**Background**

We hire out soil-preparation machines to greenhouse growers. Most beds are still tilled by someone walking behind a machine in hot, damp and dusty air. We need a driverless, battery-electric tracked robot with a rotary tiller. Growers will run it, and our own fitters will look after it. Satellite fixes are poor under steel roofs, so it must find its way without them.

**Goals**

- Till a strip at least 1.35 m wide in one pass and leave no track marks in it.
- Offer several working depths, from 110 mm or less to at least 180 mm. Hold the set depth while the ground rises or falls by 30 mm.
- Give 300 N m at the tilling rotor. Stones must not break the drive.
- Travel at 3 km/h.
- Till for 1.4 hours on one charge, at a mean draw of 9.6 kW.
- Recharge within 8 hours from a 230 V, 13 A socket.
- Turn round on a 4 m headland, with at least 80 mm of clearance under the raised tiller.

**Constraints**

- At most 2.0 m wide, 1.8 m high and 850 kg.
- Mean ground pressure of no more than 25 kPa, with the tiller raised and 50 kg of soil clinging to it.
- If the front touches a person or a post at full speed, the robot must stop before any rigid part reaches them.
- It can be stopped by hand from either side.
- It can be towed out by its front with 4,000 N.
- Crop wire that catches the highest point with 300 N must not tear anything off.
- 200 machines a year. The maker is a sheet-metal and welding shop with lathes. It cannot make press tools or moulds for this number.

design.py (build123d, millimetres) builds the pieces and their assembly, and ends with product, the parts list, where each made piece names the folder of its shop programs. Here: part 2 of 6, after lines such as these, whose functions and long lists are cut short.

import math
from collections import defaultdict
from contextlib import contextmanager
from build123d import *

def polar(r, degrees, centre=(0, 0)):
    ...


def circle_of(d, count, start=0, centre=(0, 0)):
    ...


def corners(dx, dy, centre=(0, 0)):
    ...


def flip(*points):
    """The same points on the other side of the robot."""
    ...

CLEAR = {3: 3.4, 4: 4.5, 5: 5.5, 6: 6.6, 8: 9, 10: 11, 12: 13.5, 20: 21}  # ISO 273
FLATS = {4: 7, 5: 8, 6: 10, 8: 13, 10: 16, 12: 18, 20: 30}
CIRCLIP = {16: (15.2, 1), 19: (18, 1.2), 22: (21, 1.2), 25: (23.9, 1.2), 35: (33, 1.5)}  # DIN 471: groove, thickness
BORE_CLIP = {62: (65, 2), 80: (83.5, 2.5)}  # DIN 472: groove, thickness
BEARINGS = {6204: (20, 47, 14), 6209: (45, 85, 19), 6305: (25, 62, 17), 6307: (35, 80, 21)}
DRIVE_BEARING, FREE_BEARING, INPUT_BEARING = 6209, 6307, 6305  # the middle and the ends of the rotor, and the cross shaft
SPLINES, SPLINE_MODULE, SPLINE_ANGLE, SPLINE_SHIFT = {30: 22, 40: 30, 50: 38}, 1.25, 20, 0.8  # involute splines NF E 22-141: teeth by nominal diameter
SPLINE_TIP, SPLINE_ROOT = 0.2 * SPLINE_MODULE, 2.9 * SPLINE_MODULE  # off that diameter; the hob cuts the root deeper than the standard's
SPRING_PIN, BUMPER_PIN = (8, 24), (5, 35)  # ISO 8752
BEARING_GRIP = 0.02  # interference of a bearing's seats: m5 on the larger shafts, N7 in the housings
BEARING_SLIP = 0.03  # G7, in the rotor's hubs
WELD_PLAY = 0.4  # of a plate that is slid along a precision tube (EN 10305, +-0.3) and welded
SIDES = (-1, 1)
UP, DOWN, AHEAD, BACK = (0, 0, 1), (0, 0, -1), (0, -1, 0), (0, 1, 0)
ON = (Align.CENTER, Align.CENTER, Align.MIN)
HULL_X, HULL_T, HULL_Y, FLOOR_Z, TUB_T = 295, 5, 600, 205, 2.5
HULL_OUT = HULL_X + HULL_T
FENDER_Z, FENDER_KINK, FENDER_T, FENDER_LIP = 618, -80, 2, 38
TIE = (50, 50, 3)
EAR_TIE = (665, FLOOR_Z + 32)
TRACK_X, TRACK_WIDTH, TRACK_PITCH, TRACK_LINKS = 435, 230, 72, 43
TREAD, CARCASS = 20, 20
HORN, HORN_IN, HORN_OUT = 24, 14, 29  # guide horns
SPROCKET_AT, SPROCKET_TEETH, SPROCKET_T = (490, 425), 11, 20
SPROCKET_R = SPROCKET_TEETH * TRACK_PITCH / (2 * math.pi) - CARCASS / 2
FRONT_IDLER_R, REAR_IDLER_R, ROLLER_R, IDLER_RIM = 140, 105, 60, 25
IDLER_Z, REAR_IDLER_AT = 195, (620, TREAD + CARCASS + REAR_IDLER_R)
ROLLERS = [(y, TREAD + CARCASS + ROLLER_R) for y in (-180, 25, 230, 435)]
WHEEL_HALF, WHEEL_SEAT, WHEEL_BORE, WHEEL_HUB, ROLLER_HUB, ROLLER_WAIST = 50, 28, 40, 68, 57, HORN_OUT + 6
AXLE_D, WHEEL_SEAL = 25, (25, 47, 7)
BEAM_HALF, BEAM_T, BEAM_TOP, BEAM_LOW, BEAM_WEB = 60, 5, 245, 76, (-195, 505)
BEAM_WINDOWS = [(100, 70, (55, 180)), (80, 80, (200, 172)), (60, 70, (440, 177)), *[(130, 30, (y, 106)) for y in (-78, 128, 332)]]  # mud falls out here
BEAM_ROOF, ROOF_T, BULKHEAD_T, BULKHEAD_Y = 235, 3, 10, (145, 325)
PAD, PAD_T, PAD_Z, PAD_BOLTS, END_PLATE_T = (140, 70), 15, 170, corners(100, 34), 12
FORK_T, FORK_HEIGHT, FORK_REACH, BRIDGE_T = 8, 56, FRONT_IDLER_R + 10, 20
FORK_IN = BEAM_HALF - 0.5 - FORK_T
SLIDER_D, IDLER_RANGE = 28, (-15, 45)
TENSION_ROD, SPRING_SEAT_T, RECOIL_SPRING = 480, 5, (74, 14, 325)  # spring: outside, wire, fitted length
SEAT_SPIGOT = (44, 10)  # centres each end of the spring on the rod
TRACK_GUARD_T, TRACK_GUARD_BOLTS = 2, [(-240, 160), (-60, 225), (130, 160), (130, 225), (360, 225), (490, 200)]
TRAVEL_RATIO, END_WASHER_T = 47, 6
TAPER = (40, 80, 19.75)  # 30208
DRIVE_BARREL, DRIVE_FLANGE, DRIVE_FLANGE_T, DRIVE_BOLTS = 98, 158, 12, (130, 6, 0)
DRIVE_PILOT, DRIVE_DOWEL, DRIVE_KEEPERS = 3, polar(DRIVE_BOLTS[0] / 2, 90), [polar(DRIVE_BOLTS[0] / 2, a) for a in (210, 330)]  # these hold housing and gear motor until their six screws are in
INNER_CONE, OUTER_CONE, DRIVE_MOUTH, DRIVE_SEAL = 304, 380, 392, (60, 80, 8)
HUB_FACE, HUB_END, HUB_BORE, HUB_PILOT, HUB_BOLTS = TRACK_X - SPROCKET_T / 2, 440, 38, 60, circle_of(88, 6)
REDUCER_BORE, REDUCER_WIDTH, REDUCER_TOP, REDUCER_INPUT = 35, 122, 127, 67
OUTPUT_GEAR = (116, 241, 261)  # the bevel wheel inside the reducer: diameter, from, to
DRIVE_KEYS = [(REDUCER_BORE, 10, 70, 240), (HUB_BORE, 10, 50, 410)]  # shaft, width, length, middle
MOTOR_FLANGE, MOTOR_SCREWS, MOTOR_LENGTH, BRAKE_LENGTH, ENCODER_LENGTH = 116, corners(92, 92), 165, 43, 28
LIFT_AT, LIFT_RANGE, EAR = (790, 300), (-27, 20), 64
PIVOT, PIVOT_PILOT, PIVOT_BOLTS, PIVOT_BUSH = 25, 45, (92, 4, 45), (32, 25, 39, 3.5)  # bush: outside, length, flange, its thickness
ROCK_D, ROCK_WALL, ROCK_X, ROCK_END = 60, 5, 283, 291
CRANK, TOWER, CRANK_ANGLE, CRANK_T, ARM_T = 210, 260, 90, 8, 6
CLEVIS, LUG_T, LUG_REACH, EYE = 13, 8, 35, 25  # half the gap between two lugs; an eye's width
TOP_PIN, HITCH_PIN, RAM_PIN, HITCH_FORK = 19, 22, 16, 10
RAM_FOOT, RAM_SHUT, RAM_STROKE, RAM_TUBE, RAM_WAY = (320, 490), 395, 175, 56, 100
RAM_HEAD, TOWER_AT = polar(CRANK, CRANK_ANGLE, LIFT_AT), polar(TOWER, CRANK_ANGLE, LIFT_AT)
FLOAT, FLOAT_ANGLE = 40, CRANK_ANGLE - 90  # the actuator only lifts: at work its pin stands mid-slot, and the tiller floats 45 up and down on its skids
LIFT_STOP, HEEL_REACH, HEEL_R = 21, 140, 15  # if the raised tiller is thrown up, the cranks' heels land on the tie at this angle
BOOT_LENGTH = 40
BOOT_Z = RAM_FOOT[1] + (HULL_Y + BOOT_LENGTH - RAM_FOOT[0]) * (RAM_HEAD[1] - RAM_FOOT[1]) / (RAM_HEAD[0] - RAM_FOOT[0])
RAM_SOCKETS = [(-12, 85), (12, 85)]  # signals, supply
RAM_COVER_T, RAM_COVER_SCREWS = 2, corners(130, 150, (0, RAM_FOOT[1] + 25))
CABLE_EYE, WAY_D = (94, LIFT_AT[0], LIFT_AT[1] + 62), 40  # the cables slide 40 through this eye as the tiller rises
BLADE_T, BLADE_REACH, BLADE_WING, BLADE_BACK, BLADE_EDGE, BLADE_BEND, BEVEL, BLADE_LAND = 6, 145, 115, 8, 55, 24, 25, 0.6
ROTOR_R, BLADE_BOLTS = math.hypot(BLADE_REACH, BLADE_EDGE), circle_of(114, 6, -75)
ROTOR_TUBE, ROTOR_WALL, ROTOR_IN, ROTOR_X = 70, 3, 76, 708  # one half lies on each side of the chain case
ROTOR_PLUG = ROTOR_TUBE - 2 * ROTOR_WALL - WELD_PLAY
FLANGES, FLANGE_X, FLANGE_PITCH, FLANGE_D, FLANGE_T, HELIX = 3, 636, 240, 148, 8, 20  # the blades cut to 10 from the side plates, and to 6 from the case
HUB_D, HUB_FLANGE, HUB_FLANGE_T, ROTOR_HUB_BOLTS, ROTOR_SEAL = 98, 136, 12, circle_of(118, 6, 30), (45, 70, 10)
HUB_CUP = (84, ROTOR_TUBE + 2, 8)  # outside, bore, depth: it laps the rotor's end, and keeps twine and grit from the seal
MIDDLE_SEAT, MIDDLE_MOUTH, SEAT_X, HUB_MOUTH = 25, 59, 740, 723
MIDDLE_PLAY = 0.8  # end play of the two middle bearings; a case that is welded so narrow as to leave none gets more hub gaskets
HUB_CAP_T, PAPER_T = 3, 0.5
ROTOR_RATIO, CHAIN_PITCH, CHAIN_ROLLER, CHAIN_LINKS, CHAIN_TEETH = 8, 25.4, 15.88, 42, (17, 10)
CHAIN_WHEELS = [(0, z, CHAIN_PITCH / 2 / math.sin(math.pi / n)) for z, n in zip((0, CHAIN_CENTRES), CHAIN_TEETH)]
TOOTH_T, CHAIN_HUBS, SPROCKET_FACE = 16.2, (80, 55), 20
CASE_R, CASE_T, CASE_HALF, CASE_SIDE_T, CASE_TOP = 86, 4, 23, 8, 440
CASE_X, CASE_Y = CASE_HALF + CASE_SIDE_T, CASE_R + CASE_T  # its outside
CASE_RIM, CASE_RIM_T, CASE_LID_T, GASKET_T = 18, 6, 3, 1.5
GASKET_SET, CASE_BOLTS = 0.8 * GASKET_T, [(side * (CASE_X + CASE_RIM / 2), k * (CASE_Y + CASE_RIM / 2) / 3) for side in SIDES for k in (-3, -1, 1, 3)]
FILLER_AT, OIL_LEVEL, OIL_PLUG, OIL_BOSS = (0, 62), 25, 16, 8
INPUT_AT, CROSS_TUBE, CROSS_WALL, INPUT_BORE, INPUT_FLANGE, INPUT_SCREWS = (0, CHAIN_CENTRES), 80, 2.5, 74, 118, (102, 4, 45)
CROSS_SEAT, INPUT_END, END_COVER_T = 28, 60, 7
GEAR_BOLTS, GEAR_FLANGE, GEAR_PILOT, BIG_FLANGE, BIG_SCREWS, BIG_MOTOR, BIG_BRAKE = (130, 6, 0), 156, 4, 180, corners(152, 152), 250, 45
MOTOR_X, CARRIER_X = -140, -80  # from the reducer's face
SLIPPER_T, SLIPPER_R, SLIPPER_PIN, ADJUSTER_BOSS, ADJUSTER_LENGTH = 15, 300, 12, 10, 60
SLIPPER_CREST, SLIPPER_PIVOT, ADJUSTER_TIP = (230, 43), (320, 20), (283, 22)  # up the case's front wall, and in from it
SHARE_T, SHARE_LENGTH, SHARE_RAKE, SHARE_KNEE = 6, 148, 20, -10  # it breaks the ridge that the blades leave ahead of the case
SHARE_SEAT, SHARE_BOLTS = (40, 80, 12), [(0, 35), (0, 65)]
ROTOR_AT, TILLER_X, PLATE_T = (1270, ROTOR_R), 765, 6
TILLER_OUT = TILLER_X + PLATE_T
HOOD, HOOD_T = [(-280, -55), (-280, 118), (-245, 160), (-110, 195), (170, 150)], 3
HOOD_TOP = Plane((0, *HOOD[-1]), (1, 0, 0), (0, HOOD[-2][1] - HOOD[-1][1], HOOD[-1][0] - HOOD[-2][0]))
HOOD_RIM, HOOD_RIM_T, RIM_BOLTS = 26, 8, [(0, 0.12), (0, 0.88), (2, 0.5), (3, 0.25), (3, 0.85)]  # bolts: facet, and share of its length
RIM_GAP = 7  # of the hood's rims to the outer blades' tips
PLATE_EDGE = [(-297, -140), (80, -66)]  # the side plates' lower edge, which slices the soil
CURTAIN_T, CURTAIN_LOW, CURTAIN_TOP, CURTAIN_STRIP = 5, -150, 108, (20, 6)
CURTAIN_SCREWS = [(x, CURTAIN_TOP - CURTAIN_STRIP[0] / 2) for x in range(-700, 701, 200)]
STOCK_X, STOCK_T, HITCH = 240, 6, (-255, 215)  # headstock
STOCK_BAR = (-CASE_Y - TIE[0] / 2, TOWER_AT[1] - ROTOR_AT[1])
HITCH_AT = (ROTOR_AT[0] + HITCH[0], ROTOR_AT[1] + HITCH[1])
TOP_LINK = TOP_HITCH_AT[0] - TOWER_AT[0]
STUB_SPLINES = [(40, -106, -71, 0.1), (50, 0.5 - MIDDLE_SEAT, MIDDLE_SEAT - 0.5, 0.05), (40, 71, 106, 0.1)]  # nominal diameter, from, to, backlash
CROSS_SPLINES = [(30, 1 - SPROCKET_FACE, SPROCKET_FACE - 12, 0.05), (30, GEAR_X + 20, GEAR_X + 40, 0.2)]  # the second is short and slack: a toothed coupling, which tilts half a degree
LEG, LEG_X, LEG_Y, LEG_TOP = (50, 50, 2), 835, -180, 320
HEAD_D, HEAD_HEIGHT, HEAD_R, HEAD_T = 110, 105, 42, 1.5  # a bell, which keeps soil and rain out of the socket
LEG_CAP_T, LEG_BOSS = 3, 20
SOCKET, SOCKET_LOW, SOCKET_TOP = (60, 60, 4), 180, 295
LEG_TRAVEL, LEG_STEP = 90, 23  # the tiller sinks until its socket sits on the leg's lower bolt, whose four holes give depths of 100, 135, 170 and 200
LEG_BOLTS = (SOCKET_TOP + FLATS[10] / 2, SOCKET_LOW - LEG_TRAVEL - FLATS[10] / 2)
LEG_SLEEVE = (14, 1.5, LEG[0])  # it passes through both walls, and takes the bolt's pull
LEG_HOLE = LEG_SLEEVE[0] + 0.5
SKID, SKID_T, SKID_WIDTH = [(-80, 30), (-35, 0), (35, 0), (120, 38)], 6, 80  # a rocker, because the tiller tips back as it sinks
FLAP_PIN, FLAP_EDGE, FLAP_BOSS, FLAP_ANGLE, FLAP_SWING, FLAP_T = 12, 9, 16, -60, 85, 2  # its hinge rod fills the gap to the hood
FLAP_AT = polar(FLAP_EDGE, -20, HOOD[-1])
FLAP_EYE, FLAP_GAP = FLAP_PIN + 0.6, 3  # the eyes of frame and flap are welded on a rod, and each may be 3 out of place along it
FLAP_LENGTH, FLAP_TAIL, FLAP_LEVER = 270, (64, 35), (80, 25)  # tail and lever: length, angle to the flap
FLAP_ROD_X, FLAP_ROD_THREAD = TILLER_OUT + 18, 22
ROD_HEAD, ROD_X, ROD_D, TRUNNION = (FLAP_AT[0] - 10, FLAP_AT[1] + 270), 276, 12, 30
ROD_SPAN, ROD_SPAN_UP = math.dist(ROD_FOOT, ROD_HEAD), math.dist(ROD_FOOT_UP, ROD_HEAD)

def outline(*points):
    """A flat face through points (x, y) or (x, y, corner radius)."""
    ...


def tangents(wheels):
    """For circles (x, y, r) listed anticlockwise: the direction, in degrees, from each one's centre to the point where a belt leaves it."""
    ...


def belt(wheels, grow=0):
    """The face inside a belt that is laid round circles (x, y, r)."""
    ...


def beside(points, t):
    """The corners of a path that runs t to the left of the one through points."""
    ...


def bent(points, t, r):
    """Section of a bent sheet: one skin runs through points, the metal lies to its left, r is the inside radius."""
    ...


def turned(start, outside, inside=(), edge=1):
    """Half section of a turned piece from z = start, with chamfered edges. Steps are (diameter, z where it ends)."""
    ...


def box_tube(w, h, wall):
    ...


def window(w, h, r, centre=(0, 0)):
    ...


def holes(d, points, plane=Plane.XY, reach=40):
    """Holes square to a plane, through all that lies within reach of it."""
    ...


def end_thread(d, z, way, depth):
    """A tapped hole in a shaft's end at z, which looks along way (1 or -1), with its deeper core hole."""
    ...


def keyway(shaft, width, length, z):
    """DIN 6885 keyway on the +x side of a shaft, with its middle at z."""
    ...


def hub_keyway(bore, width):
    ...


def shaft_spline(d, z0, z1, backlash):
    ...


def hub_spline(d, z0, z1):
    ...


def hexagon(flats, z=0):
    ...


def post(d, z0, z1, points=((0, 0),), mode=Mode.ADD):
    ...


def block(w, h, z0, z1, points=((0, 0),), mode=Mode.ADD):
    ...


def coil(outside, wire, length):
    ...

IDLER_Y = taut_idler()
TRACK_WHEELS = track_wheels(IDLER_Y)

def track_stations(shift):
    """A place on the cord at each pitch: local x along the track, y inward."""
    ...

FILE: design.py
def make_track():
    half = CARCASS / 2
    lug = outline((-21, 0), (-12, -half - TREAD), (12, -half - TREAD), (21, 0))
    horn = outline((-16, 0), (16, 0), (7, half + HORN), (-7, half + HORN))
    with BuildPart() as track:
        extrude(belt(TRACK_WHEELS, CARCASS) - belt(TRACK_WHEELS) + [at * lug for at in track_stations(0.5)], TRACK_WIDTH / 2, both=True)
        for z in (HORN_IN, -HORN_OUT):
            extrude([(Pos(0, 0, z) * at * horn).face() for at in track_stations(0.5)], HORN_OUT - HORN_IN)
        with Locations(*track_stations(0)):
            Box(36, CARCASS + 8, SPROCKET_T + 4, mode=Mode.SUBTRACT)  # the sprocket's teeth enter between the crosspieces
    return track.part


def make_beam_side():
    top, (y, z), nose = IDLER_Z + 32, REAR_IDLER_AT, IDLER_Y + IDLER_RANGE[0] - 40
    with BuildPart() as side:
        with BuildSketch():
            add(outline((nose, top, 20), (nose, IDLER_Z - 42, 20), (ROLLERS[0][0] - 30, BEAM_LOW, 30), (ROLLERS[-1][0] + 40, BEAM_LOW, 30), (y + 30, z - 28, 20), (y + 30, z + 28, 20),
                        (BEAM_WEB[1] + 10, BEAM_TOP, 20), (BEAM_WEB[0] - 10, BEAM_TOP, 20), (BEAM_WEB[0] - 50, top, 20)))
            with Locations((IDLER_Y + sum(IDLER_RANGE) / 2, IDLER_Z)):
                SlotCenterToCenter(IDLER_RANGE[1] - IDLER_RANGE[0] - 0.4, SLIDER_D + 0.4, mode=Mode.SUBTRACT)
            for w, h, at in BEAM_WINDOWS:
                add(window(w, h, 14, at), mode=Mode.SUBTRACT)
        extrude(amount=BEAM_T)
        holes(10.5, [*ROLLERS, REAR_IDLER_AT])
        holes(5, TRACK_GUARD_BOLTS)
    return side.part


def make_beam_roof():
    with BuildPart() as roof:
        block(2 * BEAM_HALF, BEAM_WEB[1] - BEAM_WEB[0], 0, ROOF_T, [(0, sum(BEAM_WEB) / 2)])
    return roof.part


def make_bulkhead():
    half = [(24, -42), (30, -30), (BEAM_HALF, -30), (BEAM_HALF, BEAM_ROOF - IDLER_Z, 5)]
    with BuildPart() as plate:
        extrude(outline(*half, *flip(*half[::-1])), BULKHEAD_T)
        Hole(CLEAR[20] / 2)
    return plate.part


def make_beam_pad():
    with BuildPart() as pad:
        Box(*PAD, PAD_T, align=ON)
        holes(12, PAD_BOLTS)
    return pad.part


def make_track_guard():
    with BuildPart() as guard:
        with BuildSketch():
            add(outline((-300, 135, 25), (580, 135, 25), (580, 245, 60), (400, 335, 120), (100, 335, 200), (-300, 262, 40)))
            with Locations((110, 272)), GridLocations(105, 0, 3, 1):
                SlotOverall(60, 16, rotation=90, mode=Mode.SUBTRACT)  # mud falls out here
        extrude(amount=TRACK_GUARD_T)
        holes(CLEAR[5], TRACK_GUARD_BOLTS)
    return guard.part


WHEEL_BORES = [(BEARINGS[6204][1] - BEARING_GRIP, -WHEEL_SEAT), (WHEEL_BORE, WHEEL_SEAT), (BEARINGS[6204][1] - BEARING_GRIP, WHEEL_HALF)]


def roller_section(stock=0):
    """Half section of a roller as cast, with stock on its treads and its faces."""
    half = [(0, WHEEL_HALF + stock + 1), (ROLLER_R + stock, WHEEL_HALF + stock + 1), (ROLLER_R + stock, ROLLER_WAIST + stock / 6), (ROLLER_HUB / 2, ROLLER_WAIST - (ROLLER_R - ROLLER_HUB / 2) / 6, 5)]
    return Plane.XZ * outline(*half, *[(p[0], -p[1], *p[2:]) for p in half[::-1]])


def make_roller():
    with BuildPart() as roller:
        revolve(roller_section(), Axis.Z)
        revolve(turned(-WHEEL_HALF, [(2 * ROLLER_R, WHEEL_HALF)], WHEEL_BORES), Axis.Z, mode=Mode.INTERSECT)
    return roller.part


def idler_section(r, stock=0):
    """Half section of an idler as cast, with stock on its tread and its hub's faces."""
    half = [(0, WHEEL_HALF + stock), (WHEEL_HUB / 2 - stock / 23, WHEEL_HALF + stock), (WHEEL_HUB / 2 + 2, 4, 8), (r - 16, 4, 4), (r - 13, IDLER_RIM / 2, 2), (r + stock, IDLER_RIM / 2)]
    return Plane.XZ * outline(*half, *[(r + 1.2 * stock, 0)] * bool(stock), *[(p[0], -p[1], *p[2:]) for p in half[::-1]])


def idler(r):
    with BuildPart() as wheel:
        revolve(idler_section(r), Axis.Z)
        revolve(turned(-WHEEL_HALF, [(2 * r + 10, WHEEL_HALF)], WHEEL_BORES), Axis.Z, mode=Mode.INTERSECT)
    return wheel.part


def make_front_idler():
    return idler(FRONT_IDLER_R)


def make_rear_idler():
    return idler(REAR_IDLER_R)


def make_axle():
    end, journal = BEAM_HALF - 1, BEARINGS[6204][0] + BEARING_GRIP / 2  # k5
    with BuildPart() as axle:
        revolve(turned(-end, [(journal, -WHEEL_SEAT), (AXLE_D + 1, WHEEL_SEAT), (journal, end)]), Axis.Z)
        for way in SIDES:
            end_thread(10, way * end, way, 24)
    return axle.part


def sleeve(outside, bore, z0, z1):
    with BuildPart() as ring:
        revolve(turned(z0, [(outside, z1)], [(bore, z1)], 0.5), Axis.Z)
    return ring.part


def make_axle_spacer():
    return sleeve(AXLE_D, 20.1, WHEEL_SEAT + BEARINGS[6204][2], BEAM_HALF)


def make_fork_spacer():
    return sleeve(AXLE_D, 20.1, WHEEL_SEAT + BEARINGS[6204][2], FORK_IN)


def make_fork_leg():
    half = FORK_HEIGHT / 2
    with BuildPart() as leg:
        extrude(outline((-half, -half, 12), (FORK_REACH + BRIDGE_T + 6, -half), (FORK_REACH + BRIDGE_T + 6, half), (-half, half, 12)), FORK_T)
        extrude(belt([(-half, 0, 10.2), (0, 0, 10.2)]), FORK_T, dir=UP, mode=Mode.SUBTRACT)  # open ahead: the idler slides in, and the track keeps it home
    return leg.part


def make_fork_bridge():
    with BuildPart() as bridge:
        Box(2 * FORK_IN, FORK_HEIGHT - 6, BRIDGE_T, align=ON)
        Hole(20 / 2)
    return bridge.part


def make_slider():
    out = BEAM_HALF + BEAM_T + 0.5
    with BuildPart() as slider:
        revolve(turned(FORK_IN + FORK_T, [(SLIDER_D, out), (SLIDER_D + 15, out + 5)], [(10.5, out + 5)], 0.5), Axis.Z)
    return slider.part


def make_tension_rod():
    with BuildPart() as rod:
        post(20, -TENSION_ROD, 0)
    return rod.part


def washer(outside, bore, t):
    with BuildPart() as disc:
        post(outside, 0, t)
        Hole(bore / 2)
    return disc.part


def make_spring_seat():
    end = SPRING_SEAT_T + SEAT_SPIGOT[1]
    with BuildPart() as seat:
        revolve(turned(0, [(RECOIL_SPRING[0], SPRING_SEAT_T), (SEAT_SPIGOT[0], end)], [(CLEAR[20], end)]), Axis.Z)
    return seat.part


def make_recoil_spring():
    return coil(*RECOIL_SPRING)


# ======== Travel drives


def make_sprocket():
    root = SPROCKET_R - 0.05
    tooth = outline((root - 6, -16), (root + 22, -7, 5), (root + 22, 7, 5), (root - 6, 16))
    with BuildPart() as sprocket:
        with BuildSketch() as wheel:
            Circle(root)
            with PolarLocations(0, SPROCKET_TEETH):
                add(tooth)
            fillet(wheel.vertices().filter_by(lambda v: abs(math.hypot(v.X, v.Y) - root) < 0.01), 9)
        extrude(amount=SPROCKET_T)
        holes(HUB_PILOT, [(0, 0)])
        holes(CLEAR[12], HUB_BOLTS)
        holes(32, circle_of(164, SPROCKET_TEETH))
    return sprocket.part


def make_sprocket_hub():
    with BuildPart() as hub:
        revolve(turned(OUTER_CONE, [(52, OUTER_CONE + 2), (DRIVE_SEAL[0], HUB_FACE - 15), (112, HUB_FACE), (HUB_PILOT - 0.1, HUB_END)], [(HUB_BORE, HUB_END)]), Axis.Z)
        hub_keyway(HUB_BORE, 10)
        holes(12, HUB_BOLTS, Plane.XY.offset(HUB_FACE))
    return hub.part


def make_drive_shaft():
    with BuildPart() as shaft:
        revolve(turned(HULL_X - 100, [(REDUCER_BORE - 0.02, HULL_X + 1), (49, INNER_CONE), (TAPER[0] + BEARING_GRIP, OUTER_CONE - 1), (HUB_BORE - 0.05, HUB_END - 2)]), Axis.Z)
        for size in DRIVE_KEYS:
            keyway(*size)
        end_thread(12, HUB_END - 2, 1, 26)
    return shaft.part


def make_drive_housing():
    seat = TAPER[1] - BEARING_GRIP
    with BuildPart() as housing:
        revolve(turned(HULL_X - DRIVE_PILOT, [(DRIVE_BARREL - 0.05, HULL_OUT), (DRIVE_FLANGE, HULL_OUT + DRIVE_FLANGE_T), (DRIVE_BARREL, DRIVE_MOUTH)], [(seat, INNER_CONE + TAPER[2]), (71, OUTER_CONE - TAPER[2]), (seat, DRIVE_MOUTH)]), Axis.Z)
        holes(CLEAR[10], circle_of(*DRIVE_BOLTS), Plane.XY.offset(HULL_OUT))
        holes(CLEAR[6], DRIVE_KEEPERS, Plane.XY.offset(HULL_OUT))
        holes(CLEAR[8], [DRIVE_DOWEL], Plane.XY.offset(HULL_OUT))
    return housing.part


def make_cone_spacer():
    return sleeve(48, TAPER[0] + 0.2, INNER_CONE + 18, OUTER_CONE - 18)  # chosen by length, for 0.05 of end play


def make_end_washer():
    return washer(52, CLEAR[12], END_WASHER_T)


def make_taper_cup():
    with BuildPart() as cup:  # its back is at z = 0
        revolve(Plane.XZ * outline((32.4, 0), (TAPER[1] / 2, 0, 1.5), (TAPER[1] / 2, 16), (36.4, 16)), Axis.Z)
    return cup.part


def make_taper_cone():
    bore, _, width = TAPER
    with BuildPart() as cone:  # with its rollers
        revolve(Plane.XZ * outline((bore / 2, width - 18), (25, width - 18), (25, 4), (33.1, 3), (36.1, 15), (28, 17), (28, width), (bore / 2, width, 1.5)), Axis.Z)
    return cone.part


INPUT_FACE = Plane((0, REDUCER_TOP, HULL_X - REDUCER_INPUT), (1, 0, 0), (0, 1, 0))


def make_travel_reducer():
    with BuildPart() as case:
        extrude(Plane.XY.offset(HULL_X - REDUCER_WIDTH) * outline((-75, -75, 55), (75, -75, 55), (75, REDUCER_TOP - 16, 20), (-75, REDUCER_TOP - 16, 20)), REDUCER_WIDTH - 10)
        post(DRIVE_FLANGE, HULL_X - 22, HULL_X)
        extrude(INPUT_FACE * window(MOTOR_FLANGE, MOTOR_FLANGE, 10), -18)
        holes(55.2, [(0, 0)], reach=HULL_X)
        post(OUTPUT_GEAR[0] + 2, OUTPUT_GEAR[1] - 0.1, OUTPUT_GEAR[2] + 0.1, mode=Mode.SUBTRACT)
        holes(36.4, [(0, 0)], INPUT_FACE, REDUCER_TOP)
        holes(46.4, [(0, 0)], INPUT_FACE.offset(-25), 8.1)
        holes(95, [(0, 0)], INPUT_FACE, 4)
        holes(8, MOTOR_SCREWS, INPUT_FACE, 16)
        holes(10, circle_of(*DRIVE_BOLTS), Plane.XY.offset(HULL_X), 21)
        holes(DRIVE_BARREL, [(0, 0)], Plane.XY.offset(HULL_X), DRIVE_PILOT + 0.5)
        holes(SPRING_PIN[0], [DRIVE_DOWEL], Plane.XY.offset(HULL_X), SPRING_PIN[1] / 2)
    return case.part


def make_travel_reducer_output():
    with BuildPart() as output:
        post(55, HULL_X - REDUCER_WIDTH, HULL_X)
        post(*OUTPUT_GEAR)
        holes(REDUCER_BORE, [(0, 0)], reach=HULL_X)
        hub_keyway(REDUCER_BORE, 10)
    return output.part


def make_travel_reducer_input():
    with BuildPart() as hub:  # the first pinion, with a keyed hub
        revolve(INPUT_FACE * turned(28 - REDUCER_TOP, [(24, -50), (36, -33), (46, -17), (36, -6)], [(0, -42), (19, -6)]), Axis(INPUT_FACE.origin, INPUT_FACE.z_dir))
        extrude(INPUT_FACE * outline(*corners(12.4, 6, (6.2, 0))), -42, mode=Mode.SUBTRACT)
    return hub.part


def make_travel_motor():
    with BuildPart() as stator:
        revolve(turned(-3, [(94.95, 0), (108, MOTOR_LENGTH)]), Axis.Z)
        with Locations((0, 0, 25)), PolarLocations(54, 20, 9):
            Box(8, 7, MOTOR_LENGTH - 40, align=ON, mode=Mode.SUBTRACT)  # cooling ribs
        extrude(window(MOTOR_FLANGE, MOTOR_FLANGE, 10), 12)
        block(44, 30, 100, 150, [(0, 60)])  # keyed power socket
        holes(CLEAR[8], MOTOR_SCREWS)
        holes(20.1, [(0, 0)], reach=MOTOR_LENGTH)
        post(57, 25, MOTOR_LENGTH - 20, mode=Mode.SUBTRACT)
    return stator.part


def make_travel_motor_rotor():
    with BuildPart() as rotor:
        revolve(turned(-40, [(19, -3), (20, 25.2), (56, MOTOR_LENGTH - 20.2), (20, MOTOR_LENGTH + BRAKE_LENGTH - 2), (8, MOTOR_LENGTH + BRAKE_LENGTH + 18)], edge=0.5), Axis.Z)
        block(6, 6, -38, -8, [(9, 0)])  # key
    return rotor.part


def make_travel_brake():
    with BuildPart() as brake:
        revolve(turned(MOTOR_LENGTH, [(103, MOTOR_LENGTH + 6), (84, MOTOR_LENGTH + 14), (103, MOTOR_LENGTH + BRAKE_LENGTH)], [(20.2, MOTOR_LENGTH + BRAKE_LENGTH)]), Axis.Z)
        block(16, 16, MOTOR_LENGTH + 20, MOTOR_LENGTH + 36, [(0, 56)])  # keyed socket
        block(12, 30, MOTOR_LENGTH + 22, MOTOR_LENGTH + 32, [(0, -62)])  # hand release, whose lever stands up into reach under the shell's lid
        block(12, 8, MOTOR_LENGTH + 22, MOTOR_LENGTH + 140, [(0, -73)])
    return brake.part


def encoder(z):
    with BuildPart() as case:
        revolve(turned(z, [(58, z + ENCODER_LENGTH)], [(8.2, z + 20), (0, z + ENCODER_LENGTH)]), Axis.Z)
        block(16, 16, z + 6, z + 22, [(0, 34)])  # keyed socket
    return case.part


def make_travel_encoder():
    return encoder(MOTOR_LENGTH + BRAKE_LENGTH)


# ======== Lift


def make_rock_shaft():
    with BuildPart() as tube:
        post(ROCK_D, -ROCK_X, ROCK_X)
        Hole(ROCK_D / 2 - ROCK_WALL)
        holes(6, [(0, 100)], Plane.XZ.offset(-ROCK_D / 2), 10)  # vent
    return tube.part


def make_rock_journal():
    with BuildPart() as journal:
        revolve(turned(ROCK_X - 20, [(ROCK_D - 2 * ROCK_WALL - 0.5, ROCK_X), (ROCK_D - 6, ROCK_END), (PIVOT - 0.08, ROCK_END + 27)]), Axis.Z)
    return journal.part


def make_pivot_housing():
    with BuildPart() as housing:
        revolve(turned(HULL_X, [(PIVOT_PILOT, HULL_OUT), (116, HULL_OUT + 12), (PIVOT_PILOT + 5, HULL_OUT + 19)], [(PIVOT_BUSH[0], HULL_OUT + 19)]), Axis.Z)
        holes(10, circle_of(*PIVOT_BOLTS), Plane.XY.offset(HULL_OUT))
    return housing.part


def make_pivot_bush():
    outside, length, flange, t = PIVOT_BUSH
    with BuildPart() as bush:
        revolve(turned(t - length, [(outside, 0), (flange, t)], [(PIVOT, t)], 0.5), Axis.Z)
    return bush.part


def make_lift_arm():
    with BuildPart() as arm:
        extrude(belt([(*LIFT_AT, 48), (*HITCH_AT, 30)]), ARM_T)
        holes(ROCK_D + WELD_PLAY, [LIFT_AT])
        holes(HITCH_PIN + 0.4, [HITCH_AT])
    return arm.part


def make_crank():
    slot = [RAM_HEAD, polar(FLOAT, FLOAT_ANGLE, RAM_HEAD)]
    drop = LIFT_AT[1] - EAR_TIE[1] - TIE[1] / 2
    heel = belt([(0, 0, drop), (-HEEL_REACH, HEEL_R - drop, HEEL_R)])
    with BuildPart() as crank:
        extrude(belt([(*LIFT_AT, 52), (*slot[1], 26), (*TOWER_AT, 28)]), CRANK_T)
        extrude(Pos(*LIFT_AT) * Rot(0, 0, -LIFT_STOP) * heel, CRANK_T, dir=UP)
        holes(ROCK_D + WELD_PLAY, [LIFT_AT])
        extrude(belt([(*end, (RAM_PIN + 0.3) / 2) for end in slot]), CRANK_T, dir=UP, mode=Mode.SUBTRACT)
        holes(TOP_PIN + 0.3, [TOWER_AT])
    return crank.part


def make_cable_eye():
    foot = LIFT_AT[1] + ROCK_D / 2 - CABLE_EYE[2]
    with BuildPart() as eye:
        extrude(outline((-34, foot), (34, foot), (34, 34, 30), (-34, 34, 30)), TUB_T)
        Hole(WAY_D / 2)
    return eye.part


def lug(pin):
    with BuildPart() as plate:
        extrude(outline((-LUG_REACH, -19), (24, -25, 20), (24, 25, 20), (-LUG_REACH, 19)), LUG_T)
        Hole((pin + 0.3) / 2)
    return plate.part


def make_lug():
    return lug(RAM_PIN)


def make_top_lug():
    return lug(TOP_PIN)


def make_top_link():
    along = Plane.YZ.offset(TOP_LINK / 2)
    with BuildPart() as link:  # sets the tiller's pitch; drawn as locked, and as one solid
        post(44, -EYE / 2, EYE / 2, [(0, 0), (TOP_LINK, 0)])
        with Locations(along):
            Cylinder(20 / 2, TOP_LINK - 30)  # a left-hand and a right-hand spindle
            Cylinder(29 / 2, 190)  # barrel
        extrude(along * hexagon(FLATS[20], -15), 30)
        for z in (-105, 95):
            extrude(along * hexagon(FLATS[20], z), 10)  # lock nuts
        holes(TOP_PIN + 0.3, [(0, 0), (TOP_LINK, 0)])
    return link.part


CLEVIS_SPARE = 1  # of the pins' length: it takes up plate, weld and coat
CLEVIS_GRIP, HITCH_GRIP = 2 * (CLEVIS + LUG_T) + CLEVIS_SPARE, HITCH_FORK + 2 * ARM_T


def clip_end(d, grip):
    """The steps of a pin from its tip up to z = 0, with a DIN 471 groove beyond grip."""
    groove, t = CIRCLIP[d]
    return -grip - t - 4, [(d, -grip - t - 0.4), (groove, -grip - 0.3), (d, 0)]


def headed_pin(d, grip):
    tip, steps = clip_end(d, grip)
    with BuildPart() as pin:
        revolve(turned(tip, [*steps, (d + 5, 5)], edge=0.8), Axis.Z)
    return pin.part


def make_actuator_pin():
    return headed_pin(RAM_PIN, CLEVIS_GRIP)


def make_top_pin():
    return headed_pin(TOP_PIN, CLEVIS_GRIP)


def make_hitch_pin():
    return headed_pin(HITCH_PIN, HITCH_GRIP)


def make_actuator():
    with BuildPart() as case:  # the rear pin lies along x; the rod points along +z
        extrude(Plane.XY.offset(30) * belt([(0, 0, 38), (0, 70, 38)]), 62, dir=UP)
        post(RAM_TUBE, 92, RAM_SHUT - 45)
        post(68, 92, 235, [(0, 70)])  # motor
        post(14, 16, 30, RAM_SOCKETS)  # keyed sockets
        block(EYE, 34, 0, 30)
        Cylinder(17, EYE, rotation=(0, 90, 0))
        holes(RAM_PIN + 0.2, [(0, 0)], Plane.YZ)
        post(EYE + 0.2, 92, RAM_SHUT, mode=Mode.SUBTRACT)
    return case.part


def make_actuator_rod():
    with BuildPart() as rod:  # its pin is at the origin
        post(EYE - 0.1, 92 - RAM_SHUT, -30)
        block(EYE, 26, -30, 0)
        Cylinder(17, EYE, rotation=(0, 90, 0))
        holes(RAM_PIN + 0.2, [(0, 0)], Plane.YZ)
    return rod.part

def make_actuator_cover():
    low = RAM_COVER_SCREWS[0][1] - 13
    with BuildPart() as cover:
        extrude(window(154, FENDER_Z - low, 10, (0, (FENDER_Z + low) / 2)), RAM_COVER_T)
        holes(RAM_WAY, [(0, BOOT_Z)])
        holes(CLEAR[6], RAM_COVER_SCREWS)
    return cover.part


def make_actuator_boot():
    way, tube, back = RAM_WAY / 2, RAM_TUBE / 2 - 0.1, -RAM_COVER_T
    folds = [(way, 3), (way + 2, 9), (way - 5, 15), (way - 1, 21), (tube + 2, BOOT_LENGTH - 8), (tube + 2, BOOT_LENGTH)]
    with BuildPart() as boot:  # its groove sits in the cover, and its cuff grips the actuator's tube
        revolve(Plane.XZ * outline((way - 2, back - 3), (way + 1, back - 3), (way + 1, back), (way, back), (way, 0), (way + 4, 0), (way + 4, 3), *folds, *[(r - 2, z) for r, z in folds[::-1]]), Axis.Z)
    return boot.part


def make_boot_clamp():
    cuff = RAM_TUBE + 3.8
    with BuildPart() as band:  # as pinched shut
        post(cuff + 1.2, BOOT_LENGTH - 7, BOOT_LENGTH)
        block(6, 4, BOOT_LENGTH - 7, BOOT_LENGTH, [(0, -cuff / 2 - 1)])
        holes(cuff, [(0, 0)], reach=BOOT_LENGTH)
    return band.part


# ======== Tiller frame


def hinge_notches(plane):
    """Room for the eyes of the flap's hinge, in a sheet's edge that lies along the plane's x."""
    for x, width in ((STOCK_X + STOCK_T + FLAP_GAP / 2, 2 * STOCK_T + 3 * FLAP_GAP), (TILLER_X, 2 * STOCK_T + 4 * FLAP_GAP)):
        for side in SIDES:
            extrude(plane * window(width, 2 * (FLAP_BOSS + 4 - FLAP_EDGE), 2, (side * x, 0)), 5, both=True, mode=Mode.SUBTRACT)


def make_hood():
    slant = HOOD_TOP.y_dir.Y
    with BuildPart() as hood:
        extrude(Plane.YZ * bent(HOOD, HOOD_T, 8), TILLER_X, both=True)
        extrude(HOOD_TOP * window(2 * CASE_X, 2 * CASE_Y / slant + 1.5, 1, (0, -HOOD[-1][0] / slant)), 5, both=True, mode=Mode.SUBTRACT)  # for the chain case
        hinge_notches(HOOD_TOP)
        holes(CLEAR[6], CURTAIN_SCREWS, Plane.XZ.offset(-HOOD[0][0]), 5)
    return hood.part


def rim_bolts():
    path = [Vector(p) for p in beside(HOOD, -HOOD_RIM / 2)]
    return [tuple(path[k] + (path[k + 1] - path[k]) * share)[:2] for k, share in RIM_BOLTS]


def make_hood_end():
    end = tuple(HOOD_TOP.from_local_coords((0, -20)))[1:]
    with BuildPart() as rim:  # lies inside the hood, and takes the side plate's bolts
        extrude(bent([end, *HOOD[-2::-1]], HOOD_RIM, 6), HOOD_RIM_T)
        Hole(ROTOR_R + RIM_GAP)
        holes(8, rim_bolts())
    return rim.part


def make_curtain():
    with BuildPart() as curtain:
        extrude(window(2 * TILLER_X - 6, CURTAIN_TOP - CURTAIN_LOW, 3, (0, (CURTAIN_TOP + CURTAIN_LOW) / 2)), CURTAIN_T)
        holes(7, CURTAIN_SCREWS)
    return curtain.part


def make_curtain_strip():
    with BuildPart() as strip:
        block(2 * TILLER_X - 6, CURTAIN_STRIP[0], 0, CURTAIN_STRIP[1], [(0, CURTAIN_SCREWS[0][1])])
        holes(6, CURTAIN_SCREWS)
    return strip.part


def side_plate_blank():
    (y, z), (toe, heel) = FLAP_AT, PLATE_EDGE
    with BuildPart() as plate:
        extrude(outline((*toe, 30), (*heel, 60), (y + 110, 20, 30), (y + 14, z + 15, 20), (HOOD[3][0], HOOD[3][1] + 8, 100), (toe[0], HOOD[2][1], 80)), PLATE_T)
        holes(HUB_D + 0.4, [(0, 0)])
        holes(CLEAR[8], ROTOR_HUB_BOLTS + rim_bolts())
        holes(FLAP_EYE, [FLAP_AT])
    return plate.part


def make_free_side_plate():
    toe, heel = map(Vector, PLATE_EDGE)
    across_edge = Plane((toe.X, toe.Y, PLATE_T / 2), UP, toe - heel)
    with BuildPart() as plate:
        add(side_plate_blank())
        for side in SIDES:  # bevelled from both faces
            land = (side * BLADE_LAND, 0)
            extrude(across_edge * outline(land, polar(20, 90 - side * BEVEL, land), (side * 20, 0)), 2 * (heel - toe).length, both=True, mode=Mode.SUBTRACT)
    return plate.part


def make_headstock_plate():
    (y, z), (bar_y, bar_z) = FLAP_AT, STOCK_BAR
    with BuildPart() as plate:
        extrude(outline(*beside(HOOD, HOOD_T)[2:], (y + FLAP_BOSS - 1, z), (ROD_HEAD[0] + 24, ROD_HEAD[1] + 26, 20), (bar_y - 34, bar_z + 36, 15), (HITCH[0] - 34, HITCH[1] + 20, 30), (HITCH[0] - 34, HITCH[1] - 30, 28)), STOCK_T)
        post(2 * FLAP_BOSS, 0, STOCK_T, [FLAP_AT])
        extrude(outline((-205, 235, 12), (-95, 245, 12), (-105, 340, 12), (-150, 340, 12)), STOCK_T, mode=Mode.SUBTRACT)
        extrude(outline((60, 225, 15), (150, 212, 15), (150, 385, 15), (105, 385, 15)), STOCK_T, mode=Mode.SUBTRACT)
        holes(HITCH_PIN + 0.4, [HITCH])
        holes(FLAP_EYE, [FLAP_AT])
        holes(16.3, [ROD_HEAD])
        holes(INPUT_BORE, [INPUT_AT])
        holes(CLEAR[10], circle_of(*GEAR_BOLTS, centre=INPUT_AT))
    return plate.part


def make_headstock_bar():
    with BuildPart() as bar:
        extrude(box_tube(*TIE), STOCK_X, both=True)
        holes(6, [(0, STOCK_X - 40)], Plane.XZ)  # vent
    return bar.part


def make_cross_tube():
    with BuildPart() as tube:
        post(CROSS_TUBE, CASE_X, STOCK_X)
        holes(CROSS_TUBE - 2 * CROSS_WALL, [(0, 0)], reach=STOCK_X)
    return tube.part


# ======== Depth legs

SOCKET_ARM = LEG_X - SOCKET[0] / 2 - TILLER_OUT


def make_socket_arm():
    with BuildPart() as arm:
        extrude(box_tube(*TIE), SOCKET_ARM)
        holes(6, [(0, SOCKET_ARM / 2)], Plane.XZ)  # vent
    return arm.part


def make_leg_socket():
    with BuildPart() as socket:
        extrude(Pos(0, 0, SOCKET_LOW) * box_tube(*SOCKET), SOCKET_TOP - SOCKET_LOW)
    return socket.part


def make_leg_sleeve():
    return coil(*LEG_SLEEVE)


def make_depth_leg():
    with BuildPart() as leg:
        extrude(Pos(0, 0, SKID_T) * box_tube(*LEG), LEG_TOP - SKID_T)
        holes(LEG_HOLE, [(0, LEG_BOLTS[0]), *[(0, LEG_BOLTS[1] + k * LEG_STEP) for k in range(-2, 2)]], Plane.YZ)
    return leg.part


def make_skid():
    with BuildPart() as skid:
        extrude(Plane.YZ * bent(SKID, SKID_T, 20), SKID_WIDTH / 2, both=True)
    return skid.part


def make_leg_cap():
    with BuildPart() as cap:
        extrude(window(LEG[0] - 1, LEG[1] - 1, 4), LEG_CAP_T)
    return cap.part


def make_leg_boss():
    return washer(20, 6, LEG_BOSS)


def make_leg_head():
    r = HEAD_D / 2 - HEAD_T
    with BuildPart() as head:  # its crown lies on z = 0, and it opens upward
        revolve(Plane.XZ * bent([(r, HEAD_HEIGHT - HEAD_T), (r, 0), (0, 0)], HEAD_T, HEAD_R), Axis.Z)
        holes(CLEAR[6], [(0, 0)])
    return head.part


# ======== Rotor


def make_rotor_tube():
    with BuildPart() as tube:
        post(ROTOR_TUBE, ROTOR_IN, ROTOR_X)
        holes(ROTOR_TUBE - 2 * ROTOR_WALL, [(0, 0)], reach=ROTOR_X)
    return tube.part


def make_blade_flange():
    with BuildPart() as flange:
        post(FLANGE_D, -FLANGE_T / 2, FLANGE_T / 2)
        Hole((ROTOR_TUBE + WELD_PLAY) / 2)
        holes(12.5, BLADE_BOLTS)
    return flange.part


SLEEVE_ENDS = (MIDDLE_MOUTH + 2, STUB_SPLINES[2][2] + 2)


def rotor_sleeve_blank():
    start, end = SLEEVE_ENDS
    with BuildPart() as blank:
        revolve(turned(start, [(ROTOR_TUBE, ROTOR_IN), (ROTOR_PLUG, end)], [(STUB_SPLINES[2][0] - 2 * SPLINE_MODULE, end)]), Axis.Z)
    return blank.part


def make_rotor_sleeve():
    """It slides on its spline, and so takes up 2 either way in the lengths of rotor and frame."""
    with BuildPart() as hub:
        add(rotor_sleeve_blank())
        hub_spline(STUB_SPLINES[2][0], *SLEEVE_ENDS)
    return hub.part


def make_left_blade():
    """The wing lies on z = 0 and the rotor's axis at z = BLADE_REACH; the edge that cuts looks along +y."""
    knee = BLADE_BEND + BLADE_T
    with BuildPart() as blade:
        extrude(Plane.XZ.offset(-BLADE_EDGE) * bent([(0, knee + 10), (0, 0), (BLADE_WING, 0)], BLADE_T, BLADE_BEND), BLADE_EDGE - BLADE_BACK)
        extrude(Plane.YZ * outline((BLADE_BACK, knee + 10), (BLADE_EDGE, knee + 10), (BLADE_EDGE, 65, 100), (76, 145, 16), (20, 145), (-1, 125), (-1, 85, 40), (BLADE_BACK, 58, 60)), BLADE_T)
        holes(ROTOR_TUBE + 10, [(0, BLADE_REACH)], Plane.YZ)  # clears the flange's weld
        holes(12.5, [(y, z + BLADE_REACH) for y, z in BLADE_BOLTS[:2]], Plane.YZ)
        extrude(Plane.YZ.offset(knee) * outline((BLADE_EDGE, BLADE_LAND), polar(-20, -BEVEL, (BLADE_EDGE, BLADE_LAND)), (BLADE_EDGE, 20)), BLADE_WING, mode=Mode.SUBTRACT)
    return blade.part


def make_right_blade():
    return mirror(make_left_blade(), Plane.YZ)


def clip_seat(number, z, end, fit):
    """The steps of a bearing's seat in a housing, from its shoulder at z, with a DIN 472 groove behind the bearing."""
    _, outside, width = BEARINGS[number]
    groove, t = BORE_CLIP[outside]
    return [(outside + fit, z + width), (groove, z + width + t + 0.15), (outside + fit, end)]


def make_drive_hub():
    (_, outside, width), (cup, bore, depth), face = BEARINGS[DRIVE_BEARING], HUB_CUP, CASE_X + PAPER_T
    shoulder, lip = MIDDLE_SEAT + width, MIDDLE_MOUTH + depth
    bores = [(outside + BEARING_SLIP, shoulder + MIDDLE_PLAY / 2), (outside - 11, shoulder + 2), (ROTOR_SEAL[1] - 10, MIDDLE_MOUTH - 1 - ROTOR_SEAL[2]), (ROTOR_SEAL[1], MIDDLE_MOUTH), (bore, lip)]
    with BuildPart() as hub:
        revolve(turned(CASE_HALF + 1, [(HUB_D, face), (HUB_FLANGE, face + HUB_FLANGE_T), (HUB_D, shoulder + 8), (cup, lip)], bores), Axis.Z)
        holes(CLEAR[8], ROTOR_HUB_BOLTS, Plane.XY.offset(face))
    return hub.part


def make_free_hub():
    (cup, bore, depth), end = HUB_CUP, TILLER_OUT - 0.5
    bores = [(bore, HUB_MOUTH), (ROTOR_SEAL[1], HUB_MOUTH + 1 + ROTOR_SEAL[2]), (ROTOR_SEAL[1] - 10, SEAT_X - 2), (ROTOR_SEAL[1], SEAT_X), *clip_seat(FREE_BEARING, SEAT_X, end, BEARING_SLIP)]
    with BuildPart() as hub:
        revolve(turned(HUB_MOUTH - depth, [(cup, SEAT_X - 8), (HUB_D, TILLER_X - HUB_FLANGE_T), (HUB_FLANGE, TILLER_X), (HUB_D, end)], bores), Axis.Z)
        holes(8, ROTOR_HUB_BOLTS, Plane.XY.offset(TILLER_X))
    return hub.part


def make_cassette_seal():
    shaft, outside, width = ROTOR_SEAL
    with BuildPart() as seal:  # its lips run on its own sleeve, behind a labyrinth; the inside is not drawn
        revolve(turned(0, [(outside + 0.2, width)], [(shaft, width)], 0.5), Axis.Z)
        revolve(turned(0, [(outside - 6, width - 3)], [(outside - 8, width - 3)], 0.2), Axis.Z, mode=Mode.SUBTRACT)
    return seal.part


def paper_gasket(outside, bore, d, screws):
    with BuildPart() as gasket:
        add(washer(outside, bore, PAPER_T))
        holes(CLEAR[d], screws)
    return gasket.part


def make_hub_gasket():
    return paper_gasket(HUB_FLANGE, HUB_D + 0.5, 8, ROTOR_HUB_BOLTS)


def make_input_gasket():
    return paper_gasket(INPUT_FLANGE, INPUT_BORE, 8, circle_of(*INPUT_SCREWS))


def make_reducer_gasket():
    return paper_gasket(GEAR_FLANGE, INPUT_BORE, 10, circle_of(*GEAR_BOLTS))


def make_hub_cap():
    with BuildPart() as cap:
        post(HUB_FLANGE, 0, HUB_CAP_T)
        holes(CLEAR[8], ROTOR_HUB_BOLTS)
    return cap.part


def spline_blank(size, stock):
    """The step of a shaft from which a spline is hobbed."""
    return size[0] - SPLINE_TIP + stock, size[2]


def spline_neck(size, end):
    """The step beside a spline, in which the hob runs out."""
    return size[0] - SPLINE_ROOT - 0.1, end


def drive_stub_blank(stock=0):
    (right, middle, left), seat = STUB_SPLINES, BEARINGS[DRIVE_BEARING][0] + BEARING_GRIP
    steps = [spline_blank(right, stock), spline_neck(right, -MIDDLE_MOUTH), (seat, middle[1]), spline_blank(middle, stock), (seat, MIDDLE_MOUTH), spline_neck(left, left[1]), spline_blank(left, stock)]
    with BuildPart() as shaft:
        revolve(turned(right[1], steps), Axis.Z)
    return shaft.part


def make_drive_stub():
    with BuildPart() as shaft:  # carries the sprocket in its middle, and half of the rotor on each end
        add(drive_stub_blank())
        for size in STUB_SPLINES:
            shaft_spline(*size)
    return shaft.part


def make_free_stub():
    bore, _, width = BEARINGS[FREE_BEARING]
    (groove, t), seat, clip = CIRCLIP[bore], bore + BEARING_GRIP, SEAT_X + width
    with BuildPart() as stub:
        revolve(turned(ROTOR_X - 20, [(ROTOR_PLUG, ROTOR_X), (ROTOR_TUBE, HUB_MOUTH - 1), (ROTOR_SEAL[0], SEAT_X), (seat, clip), (groove, clip + t + 0.1), (seat, clip + 7)]), Axis.Z)
    return stub.part


# ======== Rotor drive


def cross_shaft_blank(stock=0):
    (inner, outer), (bore, _, width) = CROSS_SPLINES, BEARINGS[INPUT_BEARING]
    (groove, t), seat, clip = CIRCLIP[bore], bore + BEARING_GRIP / 2, -CROSS_SEAT - width  # k6 for the bearing
    steps = [(seat, clip - t - 0.1), (groove, clip), (seat, inner[1]), spline_blank(inner, stock), spline_neck(inner, SPROCKET_FACE), (35, STOCK_X), spline_neck(outer, outer[1]), spline_blank(outer, stock)]
    with BuildPart() as shaft:
        revolve(turned(clip - 5, steps), Axis.Z)
    return shaft.part


def make_cross_shaft():
    with BuildPart() as shaft:
        add(cross_shaft_blank())
        for size in CROSS_SPLINES:
            shaft_spline(*size)
    return shaft.part


def make_input_housing():
    face = CASE_X + PAPER_T
    with BuildPart() as housing:
        revolve(turned(CASE_HALF + 1, [(INPUT_BORE - 0.4, face), (INPUT_FLANGE, face + HUB_FLANGE_T), (INPUT_BORE + 4, INPUT_END)], [(54, CROSS_SEAT), *clip_seat(INPUT_BEARING, CROSS_SEAT, INPUT_END, -BEARING_GRIP)]), Axis.Z)
        holes(CLEAR[8], circle_of(*INPUT_SCREWS), Plane.XY.offset(face))
    return housing.part


def make_end_cover():
    d = BEARINGS[INPUT_BEARING][1]
    with BuildPart() as cover:
        revolve(turned(-END_COVER_T, [(d + 0.2, 0)], [(d - 4, -2), (0, 0)], 0.5), Axis.Z)
    return cover.part


def make_input_spacer():
    return sleeve(35, BEARINGS[INPUT_BEARING][0] + 0.2, SPROCKET_FACE, CROSS_SEAT)


def make_rotor_spacer():
    return sleeve(57, STUB_SPLINES[1][0], SPROCKET_FACE, MIDDLE_SEAT)


def chain_sprocket(teeth, shaft, hub):
    r = CHAIN_PITCH / 2 / math.sin(math.pi / teeth)
    half = [(shaft / 2 - SPLINE_MODULE, SPROCKET_FACE), (hub / 2, SPROCKET_FACE), (hub / 2, TOOTH_T / 2), (r - 5, TOOTH_T / 2), (r + 7, TOOTH_T / 2 - 3)]
    with BuildPart() as sprocket:  # a gap looks along +x
        revolve(Plane.XZ * outline(*half, *[(x, -z) for x, z in half[::-1]]), Axis.Z)
        gap = belt([(r, 0, 0.51 * CHAIN_ROLLER), (r + 20, 0, 0.51 * CHAIN_ROLLER + 10)])
        extrude([Rot(0, 0, 360 * k / teeth) * gap for k in range(teeth)], TOOTH_T / 2, both=True, mode=Mode.SUBTRACT)
        hub_spline(shaft, -SPROCKET_FACE, SPROCKET_FACE)
    return sprocket.part


def make_rotor_sprocket():
    return chain_sprocket(CHAIN_TEETH[0], STUB_SPLINES[1][0], CHAIN_HUBS[0])


def make_input_sprocket():
    return chain_sprocket(CHAIN_TEETH[1], CROSS_SPLINES[0][0], CHAIN_HUBS[1])


# On the inside of the case's front wall: x up the wall, z into the case.
CASE_WALL = Plane((-CASE_R, 0, 0), (0, 1, 0), (1, 0, 0))


def on_wall(s, depth):
    return tuple(CASE_WALL.from_local_coords((s, 0, depth)))[:2]


def chain_pins():
    """The pins, anticlockwise from where the chain leaves the rotor's sprocket. The slipper bends it the other way."""
    wheels = [*CHAIN_WHEELS, (*on_wall(SLIPPER_CREST[0], SLIPPER_CREST[1] - SLIPPER_R), -SLIPPER_R - CHAIN_ROLLER / 2)]
    pins, s, leave = [], 0, tangents(wheels)
    for here, there, start, end in zip(wheels, wheels[1:] + wheels[:1], leave, leave[1:] + leave[:1]):
        a, b = Vector(polar(here[2], start, here)), Vector(polar(there[2], start, there))
        link = 2 * math.degrees(math.asin(CHAIN_PITCH / 2 / there[2]))
        run, wrap = (b - a).length / CHAIN_PITCH, (end - start) % math.copysign(360, link) / link
        while s < run + wrap:
            pins.append(a + (b - a) * (s / run) if s < run else Vector(polar(there[2], start + (s - run) * link, there)))
            s += 1
        s -= run + wrap
    return pins[:CHAIN_LINKS]


def make_chain():
    pins = chain_pins()
    links = [belt([(a.X, a.Y, 10.5), (b.X, b.Y, 10.5)]) for a, b in zip(pins, pins[1:] + pins[:1])]
    with BuildPart() as chain:
        post(8.28, -18, 18, [(p.X, p.Y) for p in pins])
        post(CHAIN_ROLLER, -8.5, 8.5, [(p.X, p.Y) for p in pins])
        for plates, z, t in ((links[::2], 8.5, 4.1), (links[1::2], 12.8, 3.1)):
            extrude([Pos(0, 0, at) * plate for plate in plates for at in (z, -z - t)], t, dir=UP)
    return chain.part


def case_outline(r):
    """A U about the rotor's axis."""
    with BuildSketch() as flat:
        Circle(r)
        Rectangle(2 * r, CASE_TOP, align=(Align.CENTER, Align.MIN))
    return flat.sketch


def make_case_band():
    with BuildPart() as band:
        extrude(case_outline(CASE_Y) - case_outline(CASE_R), CASE_HALF, both=True)
        holes(CLEAR[10], [(ADJUSTER_TIP[0], 0)], CASE_WALL)
        holes(OIL_PLUG + 1, [(OIL_LEVEL, 0)], CASE_WALL.offset(2 * CASE_R))
    return band.part


def make_left_case_side():
    with BuildPart() as side:  # laps half of the band's edge, and leaves the rest for the weld
        extrude(case_outline(CASE_R + CASE_T / 2), CASE_SIDE_T)
        holes(HUB_D + 0.4, [(0, 0)])
        holes(8, ROTOR_HUB_BOLTS)
        holes(INPUT_BORE, [INPUT_AT])
        holes(SLIPPER_PIN + 0.3, [on_wall(*SLIPPER_PIVOT)])
    return side.part


def make_right_case_side():
    with BuildPart() as side:
        add(make_left_case_side())
        holes(8, circle_of(*INPUT_SCREWS, centre=INPUT_AT))
    return side.part


def case_top(t, is_open):
    with BuildPart() as plate:
        extrude(window(2 * (CASE_X + CASE_RIM), 2 * (CASE_Y + CASE_RIM), CASE_RIM / 2), t)
        if is_open:
            extrude(window(2 * CASE_HALF, 2 * CASE_R, 3), t, mode=Mode.SUBTRACT)
    return plate.part


def make_case_rim():
    with BuildPart() as rim:
        add(case_top(CASE_RIM_T, True))
        holes(6, CASE_BOLTS)
    return rim.part


def make_case_gasket():
    with BuildPart() as gasket:
        add(case_top(GASKET_T, True))
        holes(CLEAR[6], CASE_BOLTS)
    return gasket.part


def make_case_lid():
    with BuildPart() as lid:
        add(case_top(CASE_LID_T, False))
        holes(CLEAR[6], CASE_BOLTS)
        holes(24, [FILLER_AT])
    return lid.part


def make_filler_boss():
    return washer(40, 22, 14)


def make_filler_plug():
    with BuildPart() as plug:
        revolve(turned(-14, [(22, 0), (27, 4)], edge=0.5), Axis.Z)
        extrude(hexagon(19, 4), 8)
    return plug.part


def make_oil_boss():
    return washer(25, OIL_PLUG, OIL_BOSS)


def make_oil_plug():
    with BuildPart() as plug:  # behind the case, where the soil cannot wear it
        revolve(turned(-OIL_BOSS, [(OIL_PLUG, 2)], edge=0.5), Axis.Z)
        extrude(hexagon(8, 2), -5, mode=Mode.SUBTRACT)
    return plug.part


def make_share_seat():
    width, height, t = SHARE_SEAT
    with BuildPart() as seat:
        block(width, height, 0, t, [(0, height / 2)])
        holes(10, SHARE_BOLTS)
    return seat.part


SHARE_SHANK = Pos(0, SHARE_LENGTH, 0) * Rot(-SHARE_RAKE, 0, 0) * Pos(0, -SHARE_KNEE, 0)  # on its face, level with the rotor's axis


def make_share():
    """Its point lies face down on z = 0, with the edge that cuts along x."""
    knee, land = (SHARE_LENGTH, 0), (0, BLADE_LAND)
    with BuildPart() as share:
        extrude(Plane.YZ * bent([(0, 0), knee, polar(SHARE_SEAT[1] - SHARE_KNEE, -SHARE_RAKE, knee)], SHARE_T, 20), CASE_X, both=True)
        holes(CLEAR[10], SHARE_BOLTS, Plane(SHARE_SHANK))
        extrude(Plane.YZ * outline(land, polar(20, BEVEL, land), (0, 20)), CASE_X, both=True, mode=Mode.SUBTRACT)
    return share.part


def make_chain_slipper():
    (s, crest), back = SLIPPER_CREST, ADJUSTER_TIP[1]
    with BuildPart() as slipper:  # the rollers of the slack run ride on its face, and a screw sets it from outside
        with BuildSketch(Plane.XZ):
            add(window(140, 40, 4, (s, back + 20)))
            with Locations((s, crest - SLIPPER_R)):
                Circle(SLIPPER_R, mode=Mode.INTERSECT)
            add(belt([(s + 64, back + 6, 6), (*SLIPPER_PIVOT, 11)]))
        extrude(amount=SLIPPER_T / 2, both=True)
        holes(SLIPPER_PIN + 0.2, [SLIPPER_PIVOT], Plane.XZ)
    return slipper.part


def make_slipper_spacer():
    return sleeve(18, SLIPPER_PIN + 0.5, SLIPPER_T / 2 + 0.2, CASE_HALF)


def make_adjuster_boss():
    return washer(22, 10, ADJUSTER_BOSS)


def make_rotor_reducer():
    with BuildPart() as case:
        revolve(turned(MOTOR_X, [(140, -24), (GEAR_FLANGE, 0), (INPUT_BORE - 0.2, GEAR_PILOT)], [(110, MOTOR_X + 5), (50.2, MOTOR_X + 19.9), (62.2, MOTOR_X + 36.1), (50.2, CARRIER_X - 0.1), (112, -61.9), (50.2, GEAR_PILOT)], 2), Axis.Z)
        extrude(Pos(0, 0, MOTOR_X) * (window(BIG_FLANGE, BIG_FLANGE, 12) - window(120, 120, 59)), 14)
        holes(CLEAR[10], BIG_SCREWS, Plane.XY.offset(MOTOR_X))
        holes(10, circle_of(*GEAR_BOLTS), reach=20)
    return case.part


def make_rotor_reducer_output():
    shaft, start = CROSS_SPLINES[1][0], -62
    with BuildPart() as carrier:
        revolve(turned(CARRIER_X, [(110, start), (50, 0)], [(shaft + 1, start), (shaft - 2 * SPLINE_MODULE, 0)]), Axis.Z)
        hub_spline(shaft, start, 0)
    return carrier.part


def make_rotor_reducer_input():
    with BuildPart() as sun:  # with its keyed hub
        revolve(turned(MOTOR_X + 6, [(50, MOTOR_X + 20), (62, MOTOR_X + 36), (50, CARRIER_X - 0.3), (29.4, -63)], [(28, MOTOR_X + 55), (0, -63)]), Axis.Z)
        block(17.4, 8, MOTOR_X, MOTOR_X + 55, [(8.7, 0)], Mode.SUBTRACT)
    return sun.part


def make_tiller_motor():
    tail = MOTOR_X - BIG_MOTOR
    with BuildPart() as stator:
        revolve(turned(tail, [(176, MOTOR_X), (109.95, MOTOR_X + 4)], edge=2), Axis.Z)
        with Locations((0, 0, tail + 20)), PolarLocations(88, 24, 7.5):
            Box(20, 12, BIG_MOTOR - 50, align=ON, mode=Mode.SUBTRACT)  # cooling ribs
        extrude(Pos(0, 0, MOTOR_X) * window(BIG_FLANGE, BIG_FLANGE, 12), -16)
        block(44, 64, tail + 25, tail + 95, [(-98, 0)])  # keyed socket for power and brake
        holes(10, BIG_SCREWS, Plane.XY.offset(MOTOR_X))
        holes(30.1, [(0, 0)], reach=-tail)
        post(97, tail + 30, MOTOR_X - 35, mode=Mode.SUBTRACT)
    return stator.part


def make_tiller_motor_rotor():
    tail = MOTOR_X - BIG_MOTOR
    with BuildPart() as rotor:
        revolve(turned(tail - BIG_BRAKE - 18, [(8, tail - BIG_BRAKE + 2), (30, tail + 30.2), (96, MOTOR_X - 35.2), (30, MOTOR_X + 4), (28, MOTOR_X + 54)], edge=0.5), Axis.Z)
        block(7, 8, MOTOR_X + 10, MOTOR_X + 50, [(13.5, 0)])  # key
    return rotor.part


def make_tiller_brake():
    tail = MOTOR_X - BIG_MOTOR
    with BuildPart() as brake:
        revolve(turned(tail - BIG_BRAKE, [(127, tail - 14), (104, tail - 6), (127, tail)], [(30.2, tail)]), Axis.Z)
    return brake.part


def make_tiller_encoder():
    return encoder(BIG_MOTOR + BIG_BRAKE - MOTOR_X)


# ======== Flap


def make_flap():
    knee = (FLAP_LENGTH, -FLAP_T)
    with BuildPart() as flap:  # its back lies on z = 0, and its hinge along x
        extrude(Plane.YZ * bent([(FLAP_EDGE, -FLAP_T), knee, polar(*FLAP_TAIL, knee)], FLAP_T, 4), TILLER_X - FLAP_GAP, both=True)
        hinge_notches(Plane((0, FLAP_EDGE, 0)))
    return flap.part


def flap_eye(length, *lever):
    """A plate that stands on the flap's back, and reaches round the hinge rod."""
    with BuildPart() as plate:
        with BuildSketch():
            add(belt([(0, 0, FLAP_BOSS), (length, 0, 8), *[(*p, 22) for p in lever]]))
            add(outline((FLAP_BOSS, 0), (2 * length, 0), (2 * length, -40), (FLAP_BOSS - 40, -48), (FLAP_BOSS, -8)), mode=Mode.SUBTRACT)
        extrude(amount=STOCK_T)
        holes(FLAP_EYE, [(0, 0)])
        for at in lever:
            holes(16.3, [at])
    return plate.part


def make_flap_rib():
    return flap_eye(200, polar(*FLAP_LEVER))


def make_flap_ear():
    return flap_eye(90)


def trunnion(reach, hole):
    """A hexagon on a pin, with a cross hole at reach from its shoulder."""
    with BuildPart() as piece:
        tip, steps = clip_end(16, STOCK_T + 0.5)
        revolve(turned(tip, [*steps[:-1], (16, 5)], edge=0.8), Axis.Z)
        extrude(hexagon(TRUNNION), reach + 16)
        holes(hole, [(0, reach)], Plane.XZ)
    return piece.part


RIB_X = STOCK_X + STOCK_T + FLAP_GAP
SWIVEL_X, TRUNNION_X = STOCK_X + STOCK_T + 0.5, RIB_X + STOCK_T + 0.5
ROD_ENDS = (-TRUNNION / 2 - 14, ROD_SPAN + TRUNNION / 2 + 22)


def make_flap_rod():
    with BuildPart() as rod:  # M12 at both ends
        revolve(turned(-FLAP_ROD_X, [(FLAP_PIN, FLAP_ROD_X)]), Axis.Z)
    return rod.part


def make_swivel():
    return trunnion(ROD_X - SWIVEL_X, ROD_D + 0.5)
